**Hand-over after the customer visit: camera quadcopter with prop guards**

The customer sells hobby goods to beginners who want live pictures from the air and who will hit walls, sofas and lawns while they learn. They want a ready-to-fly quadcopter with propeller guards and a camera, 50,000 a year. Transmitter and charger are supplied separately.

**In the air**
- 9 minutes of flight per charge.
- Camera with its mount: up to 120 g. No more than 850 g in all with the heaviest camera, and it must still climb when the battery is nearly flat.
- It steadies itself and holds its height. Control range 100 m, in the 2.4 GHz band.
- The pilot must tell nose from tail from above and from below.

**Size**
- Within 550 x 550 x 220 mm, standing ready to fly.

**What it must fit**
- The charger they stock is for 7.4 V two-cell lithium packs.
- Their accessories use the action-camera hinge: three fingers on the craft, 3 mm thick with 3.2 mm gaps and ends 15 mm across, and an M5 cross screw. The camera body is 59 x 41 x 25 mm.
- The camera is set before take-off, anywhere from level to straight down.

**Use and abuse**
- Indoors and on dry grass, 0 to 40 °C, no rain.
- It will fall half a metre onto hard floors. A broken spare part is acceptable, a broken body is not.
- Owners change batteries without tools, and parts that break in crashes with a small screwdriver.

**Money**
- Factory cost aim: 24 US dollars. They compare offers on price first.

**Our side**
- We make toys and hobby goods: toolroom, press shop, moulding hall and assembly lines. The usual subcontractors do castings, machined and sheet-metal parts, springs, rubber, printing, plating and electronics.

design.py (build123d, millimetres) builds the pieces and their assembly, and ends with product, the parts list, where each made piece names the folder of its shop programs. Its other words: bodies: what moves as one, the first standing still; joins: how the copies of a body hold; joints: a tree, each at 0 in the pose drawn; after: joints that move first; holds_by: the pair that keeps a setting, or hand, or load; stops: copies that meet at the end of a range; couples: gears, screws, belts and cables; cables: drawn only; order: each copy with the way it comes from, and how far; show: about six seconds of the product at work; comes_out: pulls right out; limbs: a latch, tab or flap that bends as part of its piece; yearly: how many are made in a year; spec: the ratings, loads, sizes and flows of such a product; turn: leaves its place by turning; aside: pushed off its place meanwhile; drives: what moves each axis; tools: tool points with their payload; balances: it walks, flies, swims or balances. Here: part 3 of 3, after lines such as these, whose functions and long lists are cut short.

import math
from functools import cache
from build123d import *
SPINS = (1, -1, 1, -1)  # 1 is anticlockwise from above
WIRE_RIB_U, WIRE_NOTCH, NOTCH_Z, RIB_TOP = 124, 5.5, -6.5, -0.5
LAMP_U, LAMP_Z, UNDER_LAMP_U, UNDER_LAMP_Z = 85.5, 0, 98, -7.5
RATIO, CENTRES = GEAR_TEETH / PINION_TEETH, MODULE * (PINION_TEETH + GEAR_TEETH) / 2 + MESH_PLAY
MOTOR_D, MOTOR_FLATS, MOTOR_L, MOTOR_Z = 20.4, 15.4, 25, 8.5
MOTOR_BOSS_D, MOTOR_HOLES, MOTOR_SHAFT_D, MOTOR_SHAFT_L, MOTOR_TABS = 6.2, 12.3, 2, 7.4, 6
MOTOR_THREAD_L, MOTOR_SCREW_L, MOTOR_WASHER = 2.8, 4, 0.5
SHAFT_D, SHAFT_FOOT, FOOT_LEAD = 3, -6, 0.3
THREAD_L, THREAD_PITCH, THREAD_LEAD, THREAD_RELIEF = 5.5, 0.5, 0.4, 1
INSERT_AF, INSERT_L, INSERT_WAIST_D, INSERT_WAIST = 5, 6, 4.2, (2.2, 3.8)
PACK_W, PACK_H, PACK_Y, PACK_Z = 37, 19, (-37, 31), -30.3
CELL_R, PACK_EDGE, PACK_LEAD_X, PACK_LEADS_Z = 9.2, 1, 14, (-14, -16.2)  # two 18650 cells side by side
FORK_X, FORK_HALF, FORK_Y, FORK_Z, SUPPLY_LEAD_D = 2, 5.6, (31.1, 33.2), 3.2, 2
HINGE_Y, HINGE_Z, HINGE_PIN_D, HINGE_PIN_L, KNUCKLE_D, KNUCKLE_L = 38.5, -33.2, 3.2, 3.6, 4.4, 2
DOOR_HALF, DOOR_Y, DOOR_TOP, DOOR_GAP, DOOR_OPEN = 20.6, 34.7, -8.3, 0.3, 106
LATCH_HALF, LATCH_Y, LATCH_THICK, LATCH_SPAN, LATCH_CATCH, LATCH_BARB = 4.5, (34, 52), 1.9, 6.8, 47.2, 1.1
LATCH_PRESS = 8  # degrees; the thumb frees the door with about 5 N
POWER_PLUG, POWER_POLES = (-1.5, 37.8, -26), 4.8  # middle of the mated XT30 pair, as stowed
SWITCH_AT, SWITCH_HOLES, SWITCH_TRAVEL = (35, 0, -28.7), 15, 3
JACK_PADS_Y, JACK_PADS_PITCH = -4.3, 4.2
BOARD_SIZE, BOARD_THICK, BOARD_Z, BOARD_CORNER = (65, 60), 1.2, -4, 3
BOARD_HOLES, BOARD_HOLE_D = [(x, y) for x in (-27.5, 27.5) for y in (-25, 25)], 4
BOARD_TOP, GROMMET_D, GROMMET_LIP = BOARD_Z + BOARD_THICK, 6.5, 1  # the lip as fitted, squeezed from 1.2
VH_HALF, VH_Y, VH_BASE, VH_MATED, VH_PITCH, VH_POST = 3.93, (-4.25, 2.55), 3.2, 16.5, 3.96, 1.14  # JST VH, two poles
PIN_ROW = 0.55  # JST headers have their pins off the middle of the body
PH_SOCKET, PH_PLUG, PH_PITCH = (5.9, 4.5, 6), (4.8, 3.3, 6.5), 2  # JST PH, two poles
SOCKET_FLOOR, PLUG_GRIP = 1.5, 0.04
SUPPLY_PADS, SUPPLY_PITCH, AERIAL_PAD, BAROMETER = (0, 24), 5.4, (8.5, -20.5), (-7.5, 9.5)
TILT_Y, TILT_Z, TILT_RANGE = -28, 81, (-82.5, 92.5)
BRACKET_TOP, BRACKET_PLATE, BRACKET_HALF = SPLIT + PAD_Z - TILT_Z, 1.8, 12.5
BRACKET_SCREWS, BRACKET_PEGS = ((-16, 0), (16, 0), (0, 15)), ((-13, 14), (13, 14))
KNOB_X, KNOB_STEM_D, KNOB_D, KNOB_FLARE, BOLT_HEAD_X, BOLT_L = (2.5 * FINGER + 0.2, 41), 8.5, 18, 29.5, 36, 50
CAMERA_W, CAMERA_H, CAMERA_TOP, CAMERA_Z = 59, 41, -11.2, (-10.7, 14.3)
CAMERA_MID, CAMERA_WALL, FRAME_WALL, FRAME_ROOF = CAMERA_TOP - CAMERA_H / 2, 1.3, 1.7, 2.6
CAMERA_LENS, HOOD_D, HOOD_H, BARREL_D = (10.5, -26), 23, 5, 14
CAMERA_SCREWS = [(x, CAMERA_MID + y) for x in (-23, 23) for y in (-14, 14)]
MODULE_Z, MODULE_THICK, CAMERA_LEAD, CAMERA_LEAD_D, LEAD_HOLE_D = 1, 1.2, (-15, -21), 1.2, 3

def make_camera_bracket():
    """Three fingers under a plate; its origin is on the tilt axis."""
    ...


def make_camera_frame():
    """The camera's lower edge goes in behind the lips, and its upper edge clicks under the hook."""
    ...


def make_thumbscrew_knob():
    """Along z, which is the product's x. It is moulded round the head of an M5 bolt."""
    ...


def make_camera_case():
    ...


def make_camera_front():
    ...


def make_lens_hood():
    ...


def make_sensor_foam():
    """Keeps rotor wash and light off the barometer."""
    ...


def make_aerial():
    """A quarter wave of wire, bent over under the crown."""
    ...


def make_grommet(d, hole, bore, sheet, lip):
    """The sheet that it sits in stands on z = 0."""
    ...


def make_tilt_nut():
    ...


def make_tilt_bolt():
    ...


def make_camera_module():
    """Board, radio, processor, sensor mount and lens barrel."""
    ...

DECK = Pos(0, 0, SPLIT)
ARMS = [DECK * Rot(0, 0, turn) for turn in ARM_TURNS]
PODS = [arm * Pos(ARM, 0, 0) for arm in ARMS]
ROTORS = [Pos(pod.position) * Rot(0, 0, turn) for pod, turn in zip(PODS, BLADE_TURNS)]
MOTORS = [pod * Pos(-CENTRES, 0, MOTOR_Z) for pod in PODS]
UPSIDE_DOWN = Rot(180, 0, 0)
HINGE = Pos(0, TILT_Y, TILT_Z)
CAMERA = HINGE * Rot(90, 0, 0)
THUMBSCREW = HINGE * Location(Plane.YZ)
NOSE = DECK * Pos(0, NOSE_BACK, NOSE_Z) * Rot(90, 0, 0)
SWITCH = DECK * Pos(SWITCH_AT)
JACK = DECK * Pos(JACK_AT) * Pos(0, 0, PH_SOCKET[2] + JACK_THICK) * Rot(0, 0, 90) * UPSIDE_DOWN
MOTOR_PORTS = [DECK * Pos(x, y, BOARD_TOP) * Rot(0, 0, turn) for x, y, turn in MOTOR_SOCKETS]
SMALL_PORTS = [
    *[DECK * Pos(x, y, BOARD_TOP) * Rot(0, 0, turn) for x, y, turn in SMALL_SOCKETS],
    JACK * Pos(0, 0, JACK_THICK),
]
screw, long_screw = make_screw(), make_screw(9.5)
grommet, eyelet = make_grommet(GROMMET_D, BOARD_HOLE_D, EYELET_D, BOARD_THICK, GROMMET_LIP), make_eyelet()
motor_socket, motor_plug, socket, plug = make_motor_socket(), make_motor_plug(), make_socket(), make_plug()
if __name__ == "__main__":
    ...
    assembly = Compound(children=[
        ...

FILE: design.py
        *[DECK * Pos(*at, BOARD_Z) * grommet for at in BOARD_HOLES],  # Grommet
        *[DECK * Pos(*at, BOARD_Z) * eyelet for at in BOARD_HOLES],  # Eyelet
        *[DECK * Pos(*at, BOARD_TOP + GROMMET_LIP) * long_screw for at in BOARD_HOLES],  # Board screw
        DECK * Pos(*BAROMETER, BOARD_TOP) * make_sensor_foam(),  # Sensor foam-1
        DECK * Pos(*AERIAL_PAD, BOARD_TOP) * make_aerial(),  # Aerial-1
        *[port * motor_socket for port in MOTOR_PORTS],  # Motor socket
        *[port * motor_plug for port in MOTOR_PORTS],  # Motor plug
        *[port * socket for port in SMALL_PORTS],  # Small socket
        *[port * Pos(0, 0, SOCKET_FLOOR) * plug for port in SMALL_PORTS],  # Small plug
        HINGE * make_camera_bracket(),  # Camera bracket-1
        *[HINGE * Pos(*at, BRACKET_TOP - BRACKET_PLATE) * UPSIDE_DOWN * screw for at in BRACKET_SCREWS],  # Bracket screw
        THUMBSCREW * Pos(0, 0, -BRACKET_HALF) * make_tilt_nut(),  # Tilt nut-1
        THUMBSCREW * Pos(0, 0, BOLT_HEAD_X) * make_tilt_bolt(),  # Tilt bolt-1
        THUMBSCREW * make_thumbscrew_knob(),  # Thumbscrew knob-1
        CAMERA * make_camera_frame(),  # Camera frame-1
        CAMERA * make_camera_case(),  # Camera case-1
        CAMERA * make_camera_front(),  # Camera front-1
        CAMERA * Pos(*CAMERA_LEAD, CAMERA_Z[0]) * make_grommet(4.6, LEAD_HOLE_D, CAMERA_LEAD_D, CAMERA_WALL, 0.8),  # Lead grommet-1
        CAMERA * make_camera_module(),  # Camera module-1
        CAMERA * Pos(*CAMERA_LENS, CAMERA_Z[1]) * make_lens_hood(),  # Lens hood-1
        *[CAMERA * Pos(*at, MODULE_Z - CAMERA_WALL) * UPSIDE_DOWN * long_screw for at in CAMERA_SCREWS],  # Camera screw
    ])


def spot(place, x=0, y=0, z=0):
    return [round(v, 3) for v in (place * Pos(x, y, z)).position]


def way(place, x, y, z):
    return [round(v, 4) for v in Vector(spot(place, x, y, z)) - Vector(spot(place))]


def copies(name, count, first=1):
    return [f"{name}-{k}" for k in range(first, first + count)]


def share(name, arm, each):
    """The copies that belong to one arm."""
    return copies(name, each, arm * each + 1)


def coloured(name, arm):
    return f"{'Green' if arm < 2 else 'Red'} {name}-{arm % 2 + 1}"


def handed(name, arm):
    """Each spinner's thread tightens against its rotor's turning."""
    return f"{'Right' if SPINS[arm] > 0 else 'Left'}-hand {name}-{arm // 2 + 1}"


def propeller_of(arm):
    return f"Propeller {'CCW' if SPINS[arm] > 0 else 'CW'}-{arm // 2 + 1}"


def wire(d, colour, *points):
    """A lead on the frame; each point is a place, or a place and a heading."""
    return {"d": d, "finish": f"{colour} plastic", "through": [["frame", *(p if isinstance(p, tuple) else (p,))] for p in points]}


def motor_leads(arm):
    side, at, leads = -SPINS[arm], ARMS[arm], []
    for pole, colour in enumerate(("red", "black")):
        start = spot(MOTOR_PORTS[arm], (pole - 0.5) * VH_PITCH, PIN_ROW, VH_MATED)
        route = (
            (35.5 + 2 * pole, 6.5 + 2.5 * pole, 18.4), (47, 5 + 2 * pole, 12), (60, 3.6 + 2 * pole, 3.5), (73, 5 + 2 * pole, -1.5),
            (LAMP_U, 6.2 + 2.2 * pole, -3), (95, 4.8 + 1.9 * pole, -1.5), (104, 3.1 + 1.8 * pole, -1), (116, 3.6 + 1.8 * pole, -2),
            (WIRE_RIB_U, 3 + 2.2 * pole, -3.4), (132, 0.5 + 3.5 * pole, -5.2), (136.6, -2.2 + 5.4 * pole, -9.5),
        )
        tab = spot(MOTORS[arm], -MOTOR_FLATS / 2 - 1.4, side * (pole - 0.5) * MOTOR_TABS, 2.5 - MOTOR_L)
        leads.append(wire(1.6, colour, (start, UP), *[spot(at, u, side * v, z) for u, v, z in route], tab))
    return leads


def lamp_leads(arm):
    """The two lamps of an arm are in series."""
    side, at = SPINS[arm], ARMS[arm]
    starts = [(spot(SMALL_PORTS[arm], s * PH_PITCH / 2, 0, SOCKET_FLOOR + PH_PLUG[2]), UP) for s in (-1, 1)]
    on = lambda *route: [spot(at, u, side * v, z) for u, v, z in route]
    upper, under = LAMP_Z - 4.2, UNDER_LAMP_Z + 5.2
    return [
        wire(0.9, "red", starts[0], *on((35, 6, 9.5), (46, 3, 5), (60, 1, -2), (75, 0, -5), (LAMP_U - 1.3, 0, upper))),
        wire(0.9, "white", *on((LAMP_U + 1.3, 0, upper), (92, 0, -3.6), (UNDER_LAMP_U - 1.3, 0, under))),
        wire(
            0.9, "black", starts[1],
            *on((34, 8, 9.5), (46, 6, 5), (60, 4.5, -1), (74, 6, -3), (LAMP_U, 7, -3), (94, 5, -2.4), (UNDER_LAMP_U + 1.2, 0.3, under)),
        ),
    ]


def service_leads():
    """Nose lamp, switch and camera socket, two wires each."""
    top, leads = SOCKET_FLOOR + PH_PLUG[2], []
    for s, colour in ((-1, "red"), (1, "black")):
        half = s * PH_PITCH / 2
        nose, switch, camera = [(spot(port, half, 0, top), UP) for port in SMALL_PORTS[4:7]]
        leads += [
            wire(0.9, colour, nose, spot(DECK, half, -29.3, 8.6), spot(DECK, half, -32.7, 5.4), spot(NOSE, half, 0, -5.1)),
            wire(1.1, "red", switch, spot(DECK, 33, half, 9.4), spot(DECK, 37.3, half, 3), spot(SWITCH, 0, 1.5 * s - 1.5, 8.1)),
            wire(
                1.1, colour, camera, spot(DECK, -33, half, 9.4), spot(DECK, -38.5, half, 2),
                (spot(JACK, s * JACK_PADS_PITCH / 2, JACK_PADS_Y), DOWN),
            ),
        ]
    return leads


def power_leads():
    """From the pack to its XT30 plug, and from the other half through the tray's fork to the board.
    The pack's leads are 45 long and lie folded across its end; the supply leads have as long a loop behind the board.
    Both plugs thus come 25 out of the door, where two hands part them, and the lintel clears the pack by more than a lead."""
    (x, y, z), leads, left, right = POWER_PLUG, [], [-1, 0, 0], [1, 0, 0]
    for s, colour, level in zip((-1, 1), ("red", "black"), PACK_LEADS_Z):
        pole, pad, notch = y + s * POWER_POLES / 2, SUPPLY_PADS[0] - s * SUPPLY_PITCH / 2, FORK_X - s * SUPPLY_PITCH / 2
        fold, lane = x - 8, PACK_Y[1] + 0.6 * SUPPLY_LEAD_D
        bend = math.hypot(pole - lane, z - level) / 2
        leads.append(wire(
            SUPPLY_LEAD_D, colour, spot(DECK, PACK_LEAD_X, PACK_Y[1], level), (spot(DECK, PACK_LEAD_X - 7, lane, level), left),
            (spot(DECK, fold, lane, level), left), spot(DECK, fold - bend, (lane + pole) / 2, (level + z) / 2),
            (spot(DECK, fold, pole, z), right), (spot(DECK, x - 5.5, pole, z), right),
        ))
        rise = (spot(DECK, x + 11.5, pole, z), right), spot(DECK, x + 16.3, pole, z + 2), (spot(DECK, x + 18.3, pole, z + 6.8), UP)
        loop = spot(DECK, x + 18.3, pole + 2, -4), spot(DECK, x + 15, pole + 3, FORK_Z - 1), spot(DECK, notch + 2.8, pole + 2.5, FORK_Z)
        fork = (spot(DECK, notch, FORK_Y[1], FORK_Z), AHEAD), (spot(DECK, notch, FORK_Y[0] - 1, FORK_Z), AHEAD)
        leads.append(wire(
            SUPPLY_LEAD_D, colour, *rise, *loop, *fork, spot(DECK, pad + 0.5, SUPPLY_PADS[1] + 1.8, FORK_Z - 1.8),
            (spot(DECK, pad, SUPPLY_PADS[1], BOARD_TOP), DOWN),
        ))
    return leads


def drive_steps(arm):
    """One drive is built aside, with its gear already on its shaft; it is lowered into its pod and screwed down through the gear."""
    n, (low, high), inner = arm + 1, share("Bearing outer ring", arm, 2), share("Bearing inner ring", arm, 2)
    return [
        {"group": f"motor {n}", "steps": [{"put": [f"Motor can-{n}", f"Motor armature-{n}"]}, put([f"Pinion-{n}"], UP, 8)]},
        {"group": f"spindle {n}", "steps": [{"put": [handed("shaft", arm)]}, put([f"Main gear-{n}"], UP, 35)]},
        {"group": f"drive {n}", "steps": [
            {"put": [f"Motor holder-{n}"]}, put([low, inner[0]], DOWN, 6), put([high, inner[1]], UP, 6), put([f"@motor {n}"], DOWN, 20),
            put(share("Motor screw", arm, 2), UP, 12),
            put([f"@spindle {n}"], UP, 30), put([f"Shim-{n}"], DOWN, 5), put([f"Shaft clip-{n}"], way(ROTORS[arm], -1, 0, 0), 5),
        ]},
        put([f"@drive {n}"], UP, 40), put(share("Holder screw", arm, 3), UP, 15),
    ]


def spinner_steps(arm):
    name = f"spinner {arm + 1}"
    return [{"group": name, "steps": [{"put": [handed("insert", arm)]}, put([f"Spinner-{arm + 1}"], UP, 8)]}, put([f"@{name}"], UP, 12)]


def put(names, side, travel):
    return {"put": names, "from": side, "travel": travel}


def made(folder, material, finish):
    return {"folder": folder, "material": material, "finish": finish}


def bought(name, finish, material, grams, **more):
    return {"bought": name, "finish": finish, "material": material, "grams": grams, **more}


UP, DOWN, AHEAD, BEHIND = [0, 0, 1], [0, 0, -1], [0, -1, 0], [0, 1, 0]
FOUR = range(4)
CORNER_NAMES = ("front right", "front left", "rear left", "rear right")
WHITE, GREEN, RED = "white plastic", "#4be8a4 clear plastic", "#ff8f9c clear plastic"
MOTOR = "brushed DC motor, 132 size, vented, for 7.4 V, 34 W, 30000 rpm at 8 mN m, with knurled shaft and suppression capacitor"
BEARING = "ball bearing MR63ZZ 3 x 6 x 2.5"
SLIDE_SWITCH = "slide switch SS-12F15-G10, 50 V 0.5 A, with detent"
DOOR_HINGE = spot(DECK, 0, HINGE_Y, HINGE_Z)
DOOR_DOWN = {name: [0, 8, -28] for name in ("Battery door-1", "latch")}

product = {
    "name": "Camera quadcopter with propeller guards",
    "yearly": 50000,
    "balances": True,
    "pieces": {
        "Lower shell": made("lower_shell", "ABS", WHITE),
        "Upper shell": made("upper_shell", "ABS", WHITE),
        "Pod cover": made("pod_cover", "ABS", WHITE),
        "Guard": made("guard", "PP", WHITE),
        "Leg": made("leg", "ABS", WHITE),
        "Green upper lens": made("upper_lens", "PC", GREEN),
        "Red upper lens": made("upper_lens", "PC", RED),
        "Green lower lens": made("lower_lens", "PC", GREEN),
        "Red lower lens": made("lower_lens", "PC", RED),
        "Nose lens": made("nose_lens", "PC", "#ffffff clear plastic"),
        "Motor holder": made("motor_holder", "PA6-GF30", "black plastic"),
        "Pinion": made("pinion", "brass C360", "brass"),
        "Main gear": made("main_gear", "acetal (POM)", "black plastic"),
        "Right-hand shaft": made("right_hand_shaft", "stainless steel 420", "stainless steel"),
        "Left-hand shaft": made("left_hand_shaft", "stainless steel 420", "stainless steel"),
        "Propeller CCW": made("propeller_ccw", "ABS", WHITE),
        "Propeller CW": made("propeller_cw", "ABS", WHITE),
        "Spinner": made("spinner", "ABS", "chrome"),
        "Battery tray": made("battery_tray", "ABS", WHITE),
        "Battery door": made("battery_door", "ABS", WHITE),
        "Flight board": made("flight_board", "FR4", "red plastic"),
        "Socket board": made("socket_board", "FR4", "red plastic"),
        "Sensor foam": made("sensor_foam", "foam", "black foam"),
        "Camera bracket": made("camera_bracket", "ABS", WHITE),
        "Thumbscrew knob": made("thumbscrew_knob", "ABS", WHITE),
        "Camera frame": made("camera_frame", "ABS", WHITE),
        "Camera case": made("camera_case", "ABS", WHITE),
        "Camera front": made("camera_front", "ABS", WHITE),
        "Lens hood": made("lens_hood", "ABS", "black plastic"),
        "Motor can": bought(
            MOTOR, "zinc steel", "steel", 18,
            threads=[
                {"male": False, "d": 2, "pitch": 0.4, "from": [0, s * MOTOR_HOLES / 2, 0], "to": [0, s * MOTOR_HOLES / 2, -MOTOR_THREAD_L]}
                for s in (-1, 1)
            ],
        ),
        "Motor armature": bought(MOTOR, "copper", "steel", 9),
        "Bearing outer ring": bought(BEARING, "steel", "bearing steel", 0.17),
        "Bearing inner ring": bought(BEARING, "steel", "bearing steel", 0.11),
        "Shim": bought("shim washer 3 x 4.2 x 0.3", "steel", "stainless steel", 0.02),
        "Shaft clip": {"bought": "DIN6799 2.3"},

        **{
            f"{hand}-hand insert": bought(
                f"hexagon moulding-in insert M3 x {INSERT_L}, {hand.lower()}-hand thread", "brass", "brass", 0.6,
                threads=[
                    {"male": False, "d": SHAFT_D, "pitch": THREAD_PITCH, "left": hand == "Left", "from": [0, 0, 0], "to": [0, 0, INSERT_L]},
                ],
            )
            for hand in ("Right", "Left")
        },
        "Motor screw": bought(
            "pan head screw M2 x 4 with captive spring washer", "zinc steel", "steel", 0.2,
            threads=[{"male": True, "d": 2, "pitch": 0.4, "from": [0, 0, 0], "to": [0, 0, MOTOR_WASHER - MOTOR_SCREW_L]}],
        ),
        "Tilt bolt": {"bought": f"ISO4017 M5x{BOLT_L}"},
        "Tilt nut": {"bought": "ISO4032 M5"},
        **{f"{name} screw": {"bought": "TAPPING 2.2x6.5"} for name in ("Seam", "Switch", "Socket", "Tray", "Bracket")},
        **{f"{name} screw": {"bought": "TAPPING 2.2x9.5"} for name in ("Shell", "Guard", "Leg", "Holder", "Board", "Camera")},
        "Cover screw": {"bought": "TAPPING 2.2x6.5", "finish": "blackened steel"},
        "Green lamp": {"bought": "LED 5", "finish": GREEN},
        "Red lamp": {"bought": "LED 5", "finish": RED},
        "Nose lamp": {"bought": "LED 5", "finish": "clear"},
        "Green under lamp": {"bought": "LED 3", "finish": GREEN},
        "Red under lamp": {"bought": "LED 3", "finish": RED},
        "Battery": bought(
            "lithium-ion battery pack 2S 18650, 7.4 V 2000 mAh 15C, with protection circuit, thermistor and pull tab", "blue plastic",
            "PVC", 100,
        ),
        "Battery plug": bought("XT30U female plug, 15 A, 30 A peak", "yellow plastic", "PA6", 1),
        "Supply plug": bought("XT30U male plug, 15 A, 30 A peak", "yellow plastic", "PA6", 1),
        "Switch body": bought(SLIDE_SWITCH, "zinc steel", "steel", 1),
        "Switch slider": bought(SLIDE_SWITCH, "black plastic", "PA6", 0.2),
        "Aerial": bought("wire aerial 2.4 GHz, 31 mm, insulated", WHITE, "copper", 0.1),
        "Grommet": bought("silicone grommet, 3 mm bore, for a 4 mm hole", "grey rubber", "silicone", 0.1),
        "Eyelet": bought("flanged brass eyelet 2.3 x 3 x 3.5", "brass", "brass", 0.1),
        "Lead grommet": bought("strain relief grommet for a 1.2 mm lead and a 3 mm hole", "grey rubber", "silicone", 0.05),
        "Motor socket": bought("JST VH header B2P-VH, 2 poles, 10 A", WHITE, "PA6", 0.7),
        "Motor plug": bought("JST VH plug VHR-2N, 2 poles, 10 A", WHITE, "PA6", 0.7),
        "Small socket": bought("JST PH socket, 2 poles, 2 A", WHITE, "PA6", 0.15),
        "Small plug": bought("JST PH plug, 2 poles, 2 A", WHITE, "PA6", 0.1),
        "Camera module": bought(
            "Wi-Fi camera module 2 MP, 120 degree lens, 7.4 V 1.5 W, with status lamp, microphone and aerial", "black plastic", "FR4", 18,
        ),
    },
    "bodies": {
        "frame": ["Lower shell-1"],
        **{f"{name} rotor": [
            *[f"{piece}-{arm + 1}" for piece in ("Main gear", "Shim", "Shaft clip", "Spinner")],
            handed("shaft", arm), handed("insert", arm), propeller_of(arm), *share("Bearing inner ring", arm, 2),
        ] for arm, name in enumerate(CORNER_NAMES)},
        **{f"{name} armature": [f"Motor armature-{arm + 1}", f"Pinion-{arm + 1}"] for arm, name in enumerate(CORNER_NAMES)},
        "camera": [
            "Camera frame-1", "Camera case-1", "Camera front-1", "Camera module-1", "Lens hood-1", "Lead grommet-1",
            *copies("Camera screw", 4),
        ],  # Holder screw
        "thumbscrew": ["Tilt bolt-1", "Thumbscrew knob-1"],
        "door": ["Battery door-1"],
        "slider": ["Switch slider-1"],
    },
    "joins": [
        *[[f"Bearing outer ring-{k + 1}", f"Motor holder-{k // 2 + 1}", "press"] for k in range(8)],
        *[
            [f"{a}-{arm + 1}", f"{b}-{arm + 1}", "press"]
            for arm in FOUR
            for a, b in (("Pinion", "Motor armature"), ("Motor plug", "Motor socket"))
        ],  # Holder screw
        *[
            [f"{a}-{arm + 1}", handed(b, arm), kind]
            for arm in FOUR
            for a, b, kind in (("Main gear", "shaft", "press"), ("Shaft clip", "shaft", "snap"), ("Spinner", "insert", "overmould"))
        ],  # Holder screw
        *[[coloured("upper lens", arm), "Upper shell-1", "glue"] for arm in FOUR],
        *[[coloured(name, arm), "Lower shell-1", "glue"] for arm in FOUR for name in ("lower lens", "lamp")],
        *[[coloured("under lamp", arm), coloured("lower lens", arm), "glue"] for arm in FOUR],
        *[[name, "Flight board-1", "solder"] for name in (*copies("Motor socket", 4), *copies("Small socket", 7), "Aerial-1")],
        *[[plug, socket, "press"] for plug, socket in zip(copies("Small plug", 8), copies("Small socket", 8))],
        ["Nose lamp-1", "Nose lens-1", "glue"], ["Small socket-8", "Socket board-1", "solder"], ["Sensor foam-1", "Flight board-1", "glue"],
        ["Lens hood-1", "Camera front-1", "glue"],
        ["Battery plug-1", "Supply plug-1", "press"], ["Battery-1", "Battery tray-1", "snap"], ["Tilt nut-1", "Camera bracket-1", "press"],
        ["Camera case-1", "Camera frame-1", "snap"], ["Thumbscrew knob-1", "Tilt bolt-1", "overmould"],
    ],
    "joints": [
        *[
            {"name": f"{name} rotor", "type": "hinge", "on": "frame", "moves": f"{name} rotor", "at": spot(pod), "axis": [0, 0, spin]}
            for name, pod, spin in zip(CORNER_NAMES, PODS, SPINS)
        ],  # Holder screw
        *[
            {"name": f"{name} motor", "type": "hinge", "on": "frame", "moves": f"{name} armature", "at": spot(motor), "axis": [0, 0, spin]}
            for name, motor, spin in zip(CORNER_NAMES, MOTORS, SPINS)
        ],  # Holder screw
        {
            "name": "thumbscrew", "type": "screw", "on": "frame", "moves": "thumbscrew", "at": spot(HINGE), "axis": [1, 0, 0], "pitch": 0.8,
            "range": [0, 3960], "comes_out": True,
        },
        {
            "name": "camera tilt", "type": "hinge", "on": "frame", "moves": "camera", "at": spot(HINGE), "axis": [1, 0, 0],
            "range": list(TILT_RANGE), "after": {"thumbscrew": 180}, "holds_by": ["Camera frame-1", "Camera bracket-1"],
        },
        {
            "name": "battery door", "type": "hinge", "on": "frame", "moves": "door", "at": DOOR_HINGE, "axis": [-1, 0, 0],
            "range": [0, DOOR_OPEN], "after": {"latch": LATCH_PRESS}, "holds_by": ["Battery door-1", "Lower shell-1"],
        },
        {
            "name": "power switch", "type": "slide", "on": "frame", "moves": "slider", "at": spot(SWITCH), "axis": [0, 1, 0],
            "range": [0, SWITCH_TRAVEL], "holds_by": ["Switch slider-1", "Switch body-1"],
        },
    ],
    "limbs": [{
        "name": "latch", "of": "Battery door-1", "at": spot(DECK, 0, LATCH_Y[0] + 1, DOOR_TOP - DOOR_GAP - LATCH_SPAN / 2),
        "axis": [-1, 0, 0], "range": [0, LATCH_PRESS],
        "box": [
            [-LATCH_HALF - 0.3, LATCH_Y[0] - 1, DOOR_TOP - DOOR_GAP - LATCH_SPAN / 2], [LATCH_HALF + 0.3, LATCH_Y[1] + 1, DOOR_TOP + 2],
        ],  # Holder screw
    }],
    "stops": [
        {"joint": "camera tilt", "at": TILT_RANGE[1], "between": ["Camera frame-1", "Camera bracket-1"]},
        {"joint": "camera tilt", "at": TILT_RANGE[0], "between": ["Camera frame-1", "Lower shell-1"]},
        {"joint": "battery door", "at": 0, "between": ["Battery door-1", "Battery tray-1"]},
        {"joint": "battery door", "at": DOOR_OPEN, "between": ["Battery door-1", "Lower shell-1"]},
        *[{"joint": "power switch", "at": end, "between": ["Switch slider-1", "Switch body-1"]} for end in (0, SWITCH_TRAVEL)],
    ],
    "couples": [
        {"follows": f"{name} motor", "drive": f"{name} rotor", "ratio": -RATIO, "between": [f"Pinion-{arm + 1}", f"Main gear-{arm + 1}"]}
        for arm, name in enumerate(CORNER_NAMES)
    ],
    # The motors are wound for what is left of 7.4 V under load: 1.62 mN m/A, 0.19 ohm, 0.6 A idle; 8 mN m at 30000 rpm takes
    # 5.5 A at 6.1 V. Each is rated 5 mN m, and the 6 to 1 stage passes 90%. A propeller lifts 2.7 N for 39 mN m at 5100 rpm.
    # Hover takes 24 mN m at 4000 rpm (26 with the full payload), and each motor then loses 4.5 W to the rotor wash.
    "drives": [
        {
            "joint": f"{name} rotor", "by": [f"Motor can-{arm + 1}", f"Motor armature-{arm + 1}"], "rated": 0.026, "peak": 0.043,
            "speed": 30000, "brake": False,
        }
        for arm, name in enumerate(CORNER_NAMES)
    ],
    "tools": [{"on": "Camera bracket-1", "at": spot(HINGE), "payload_kg": 0.12}],
    # Rails
    #   VBAT  7.4 V from the pack through the XT30 pair, 18 AWG silicone; 10 A in hover, 22 A peak; the pack gives 30 A.
    #   VSW   VBAT through the 0.5 A fuse F1 and the slide switch (small plug 6), 0.15 A: regulator, gate drivers and lamps.
    #   VCAM  VBAT through the 0.5 A fuse F2, 0.2 A: the camera alone, so that a fault in its lead leaves the craft flying.
    #   3V3   from VSW by the AMS1117, 50 mA: controller, gyro, barometer and radio.
    # Loads
    #   Motors 1 to 4: gate drivers U6 and U7, low-side switches Q1 to Q4 with flyback diodes, motor plugs 1 to 4,
    #     22 AWG, 5.5 A peak each. No brakes or encoders.
    #     A blocked motor would draw 26 A, so each switch has a 10 milliohm shunt that the controller reads in every pulse.
    #     It shortens the pulses to hold 5.5 A, and stops all four motors when one stays there at under 30% duty for 0.3 s.
    #   Arm lamps: two in series, small plugs 1 to 4; nose lamp: small plug 5; 12 to 20 mA each, all switched by Q5.
    #   Camera: VCAM by small plug 7 to the socket board in the belly, and on by small plug 8; Q6 closes its return while 3V3 is up.
    #   Gyro and barometer: I2C on the board. Radio: SPI on the board, with a quarter-wave wire aerial.
    #   Stop: with the switch open the gates lose their drive and are pulled low; pulling the XT30 isolates everything.
    "cables": [
        *[lead for arm in FOUR for lead in (*motor_leads(arm), *lamp_leads(arm))], *service_leads(), *power_leads(),
        {"d": CAMERA_LEAD_D, "finish": "grey plastic", "through": [  # with a loop of slack for the whole tilt
            ["frame", spot(SMALL_PORTS[7], 0, 0, SOCKET_FLOOR + PH_PLUG[2]), DOWN], ["frame", [-37, 7, 87]], ["frame", [-36, 15, 78]],
            ["frame", [-34, 8, 71]],
            ["camera", spot(CAMERA, -25, -9, -19)], ["camera", spot(CAMERA, *CAMERA_LEAD, CAMERA_Z[0] - 1), AHEAD],
            ["camera", spot(CAMERA, *CAMERA_LEAD, MODULE_Z), AHEAD],
        ]},
    ],
    "order": [
        {"put": ["Lower shell-1"]},
        put([coloured("lower lens", arm) for arm in FOUR], UP, 25),
        put([coloured(name, arm) for arm in FOUR for name in ("lamp", "under lamp")], UP, 20),
        {"group": "socket", "steps": [{"put": ["Socket board-1"]}, put(["Small socket-8"], DOWN, 10)]},
        put(["@socket"], UP, 45), put(copies("Socket screw", 2), UP, 40),
        put(["Switch body-1", "Switch slider-1"], UP, 45), put(copies("Switch screw", 2), UP, 40),
        {
            "put": ["Battery door-1"], "turn": {"at": DOOR_HINGE, "axis": [-1, 0, 0], "angle": 72},
            "path": [[0, 0, 12], [0, -30, 0], [0, 0, 40]],
        },
        put(["Battery tray-1"], UP, 40), put(copies("Tray screw", 4), UP, 40),
        {"group": "board", "steps": [
            {"put": ["Flight board-1"]}, put([*copies("Motor socket", 4), *copies("Small socket", 7), "Sensor foam-1", "Aerial-1"], UP, 10),
            put(copies("Grommet", 4), UP, 6), put(copies("Eyelet", 4), DOWN, 6),
        ]},
        put(["@board"], UP, 25), put(copies("Board screw", 4), UP, 25),
        *[step for arm in FOUR for step in drive_steps(arm)],
        {"group": "nose", "steps": [{"put": ["Nose lens-1"]}, put(["Nose lamp-1"], BEHIND, 12)]}, put(["@nose"], UP, 15),
        put([*copies("Motor plug", 4), *copies("Small plug", 7)], UP, 15),
        {"group": "top", "steps": [{"put": ["Upper shell-1"]}, put([coloured("upper lens", arm) for arm in FOUR], DOWN, 25)]},
        put(["@top"], UP, 40), put(copies("Shell screw", 16), DOWN, 45),
        put(copies("Pod cover", 4), UP, 55), put([*copies("Seam screw", 4), *copies("Cover screw", 4)], UP, 15),
        put(copies("Leg", 4), DOWN, 25), put(copies("Leg screw", 8), DOWN, 40),
        put(copies("Guard", 4), DOWN, 30), put(copies("Guard screw", 12), DOWN, 10),
        {"group": "bracket", "steps": [{"put": ["Camera bracket-1"]}, put(["Tilt nut-1"], [-1, 0, 0], 8)]}, put(["@bracket"], DOWN, 10),
        put(copies("Bracket screw", 3), DOWN, 30),
        {"group": "front", "steps": [{"put": ["Camera front-1"]}, put(["Lens hood-1"], AHEAD, 8)]},
        {"group": "camera", "steps": [
            {"put": ["Camera case-1"]}, put(["Lead grommet-1"], BEHIND, 6), put(["Camera module-1"], AHEAD, 20), put(["@front"], AHEAD, 20),
            put(copies("Camera screw", 4), BEHIND, 25), put(["Camera frame-1"], BEHIND, 35),
        ]},
        put(["@camera"], DOWN, 20),
        {"group": "thumbscrew", "steps": [{"put": ["Tilt bolt-1"]}, put(["Thumbscrew knob-1"], [1, 0, 0], 60)]},
        put(["@thumbscrew"], [1, 0, 0], 25),
        put(["Small plug-8"], DOWN, 8),
        put([propeller_of(arm) for arm in FOUR], UP, 25),
        *[step for arm in FOUR for step in spinner_steps(arm)],
        {**put(["Battery-1"], BEHIND, 100), "aside": DOOR_DOWN},
        {"group": "XT30", "steps": [{"put": ["Supply plug-1"]}, put(["Battery plug-1"], [-1, 0, 0], 7)]},
        {**put(["@XT30"], BEHIND, 25), "aside": DOOR_DOWN},
    ],
    "show": [
        {"move": {"thumbscrew": 180}, "seconds": 0.5},
        {"move": {"camera tilt": 88}, "seconds": 0.9},
        {"move": {"camera tilt": 25}, "seconds": 0.7},
        {"move": {"thumbscrew": 0}, "seconds": 0.4},
        {"light": True, "seconds": 0.4},
        {"move": {f"{name} rotor": 360 for name in CORNER_NAMES}, "seconds": 1},
        {"move": {f"{name} rotor": 2520 for name in CORNER_NAMES}, "seconds": 2.6, "steady": True},
    ],
    "spec": {
        "size": [485, 485, 190],
        "grams": 690,
        "volts": 7.4, "watts": 89, "run_hours": 0.15,
    },
}
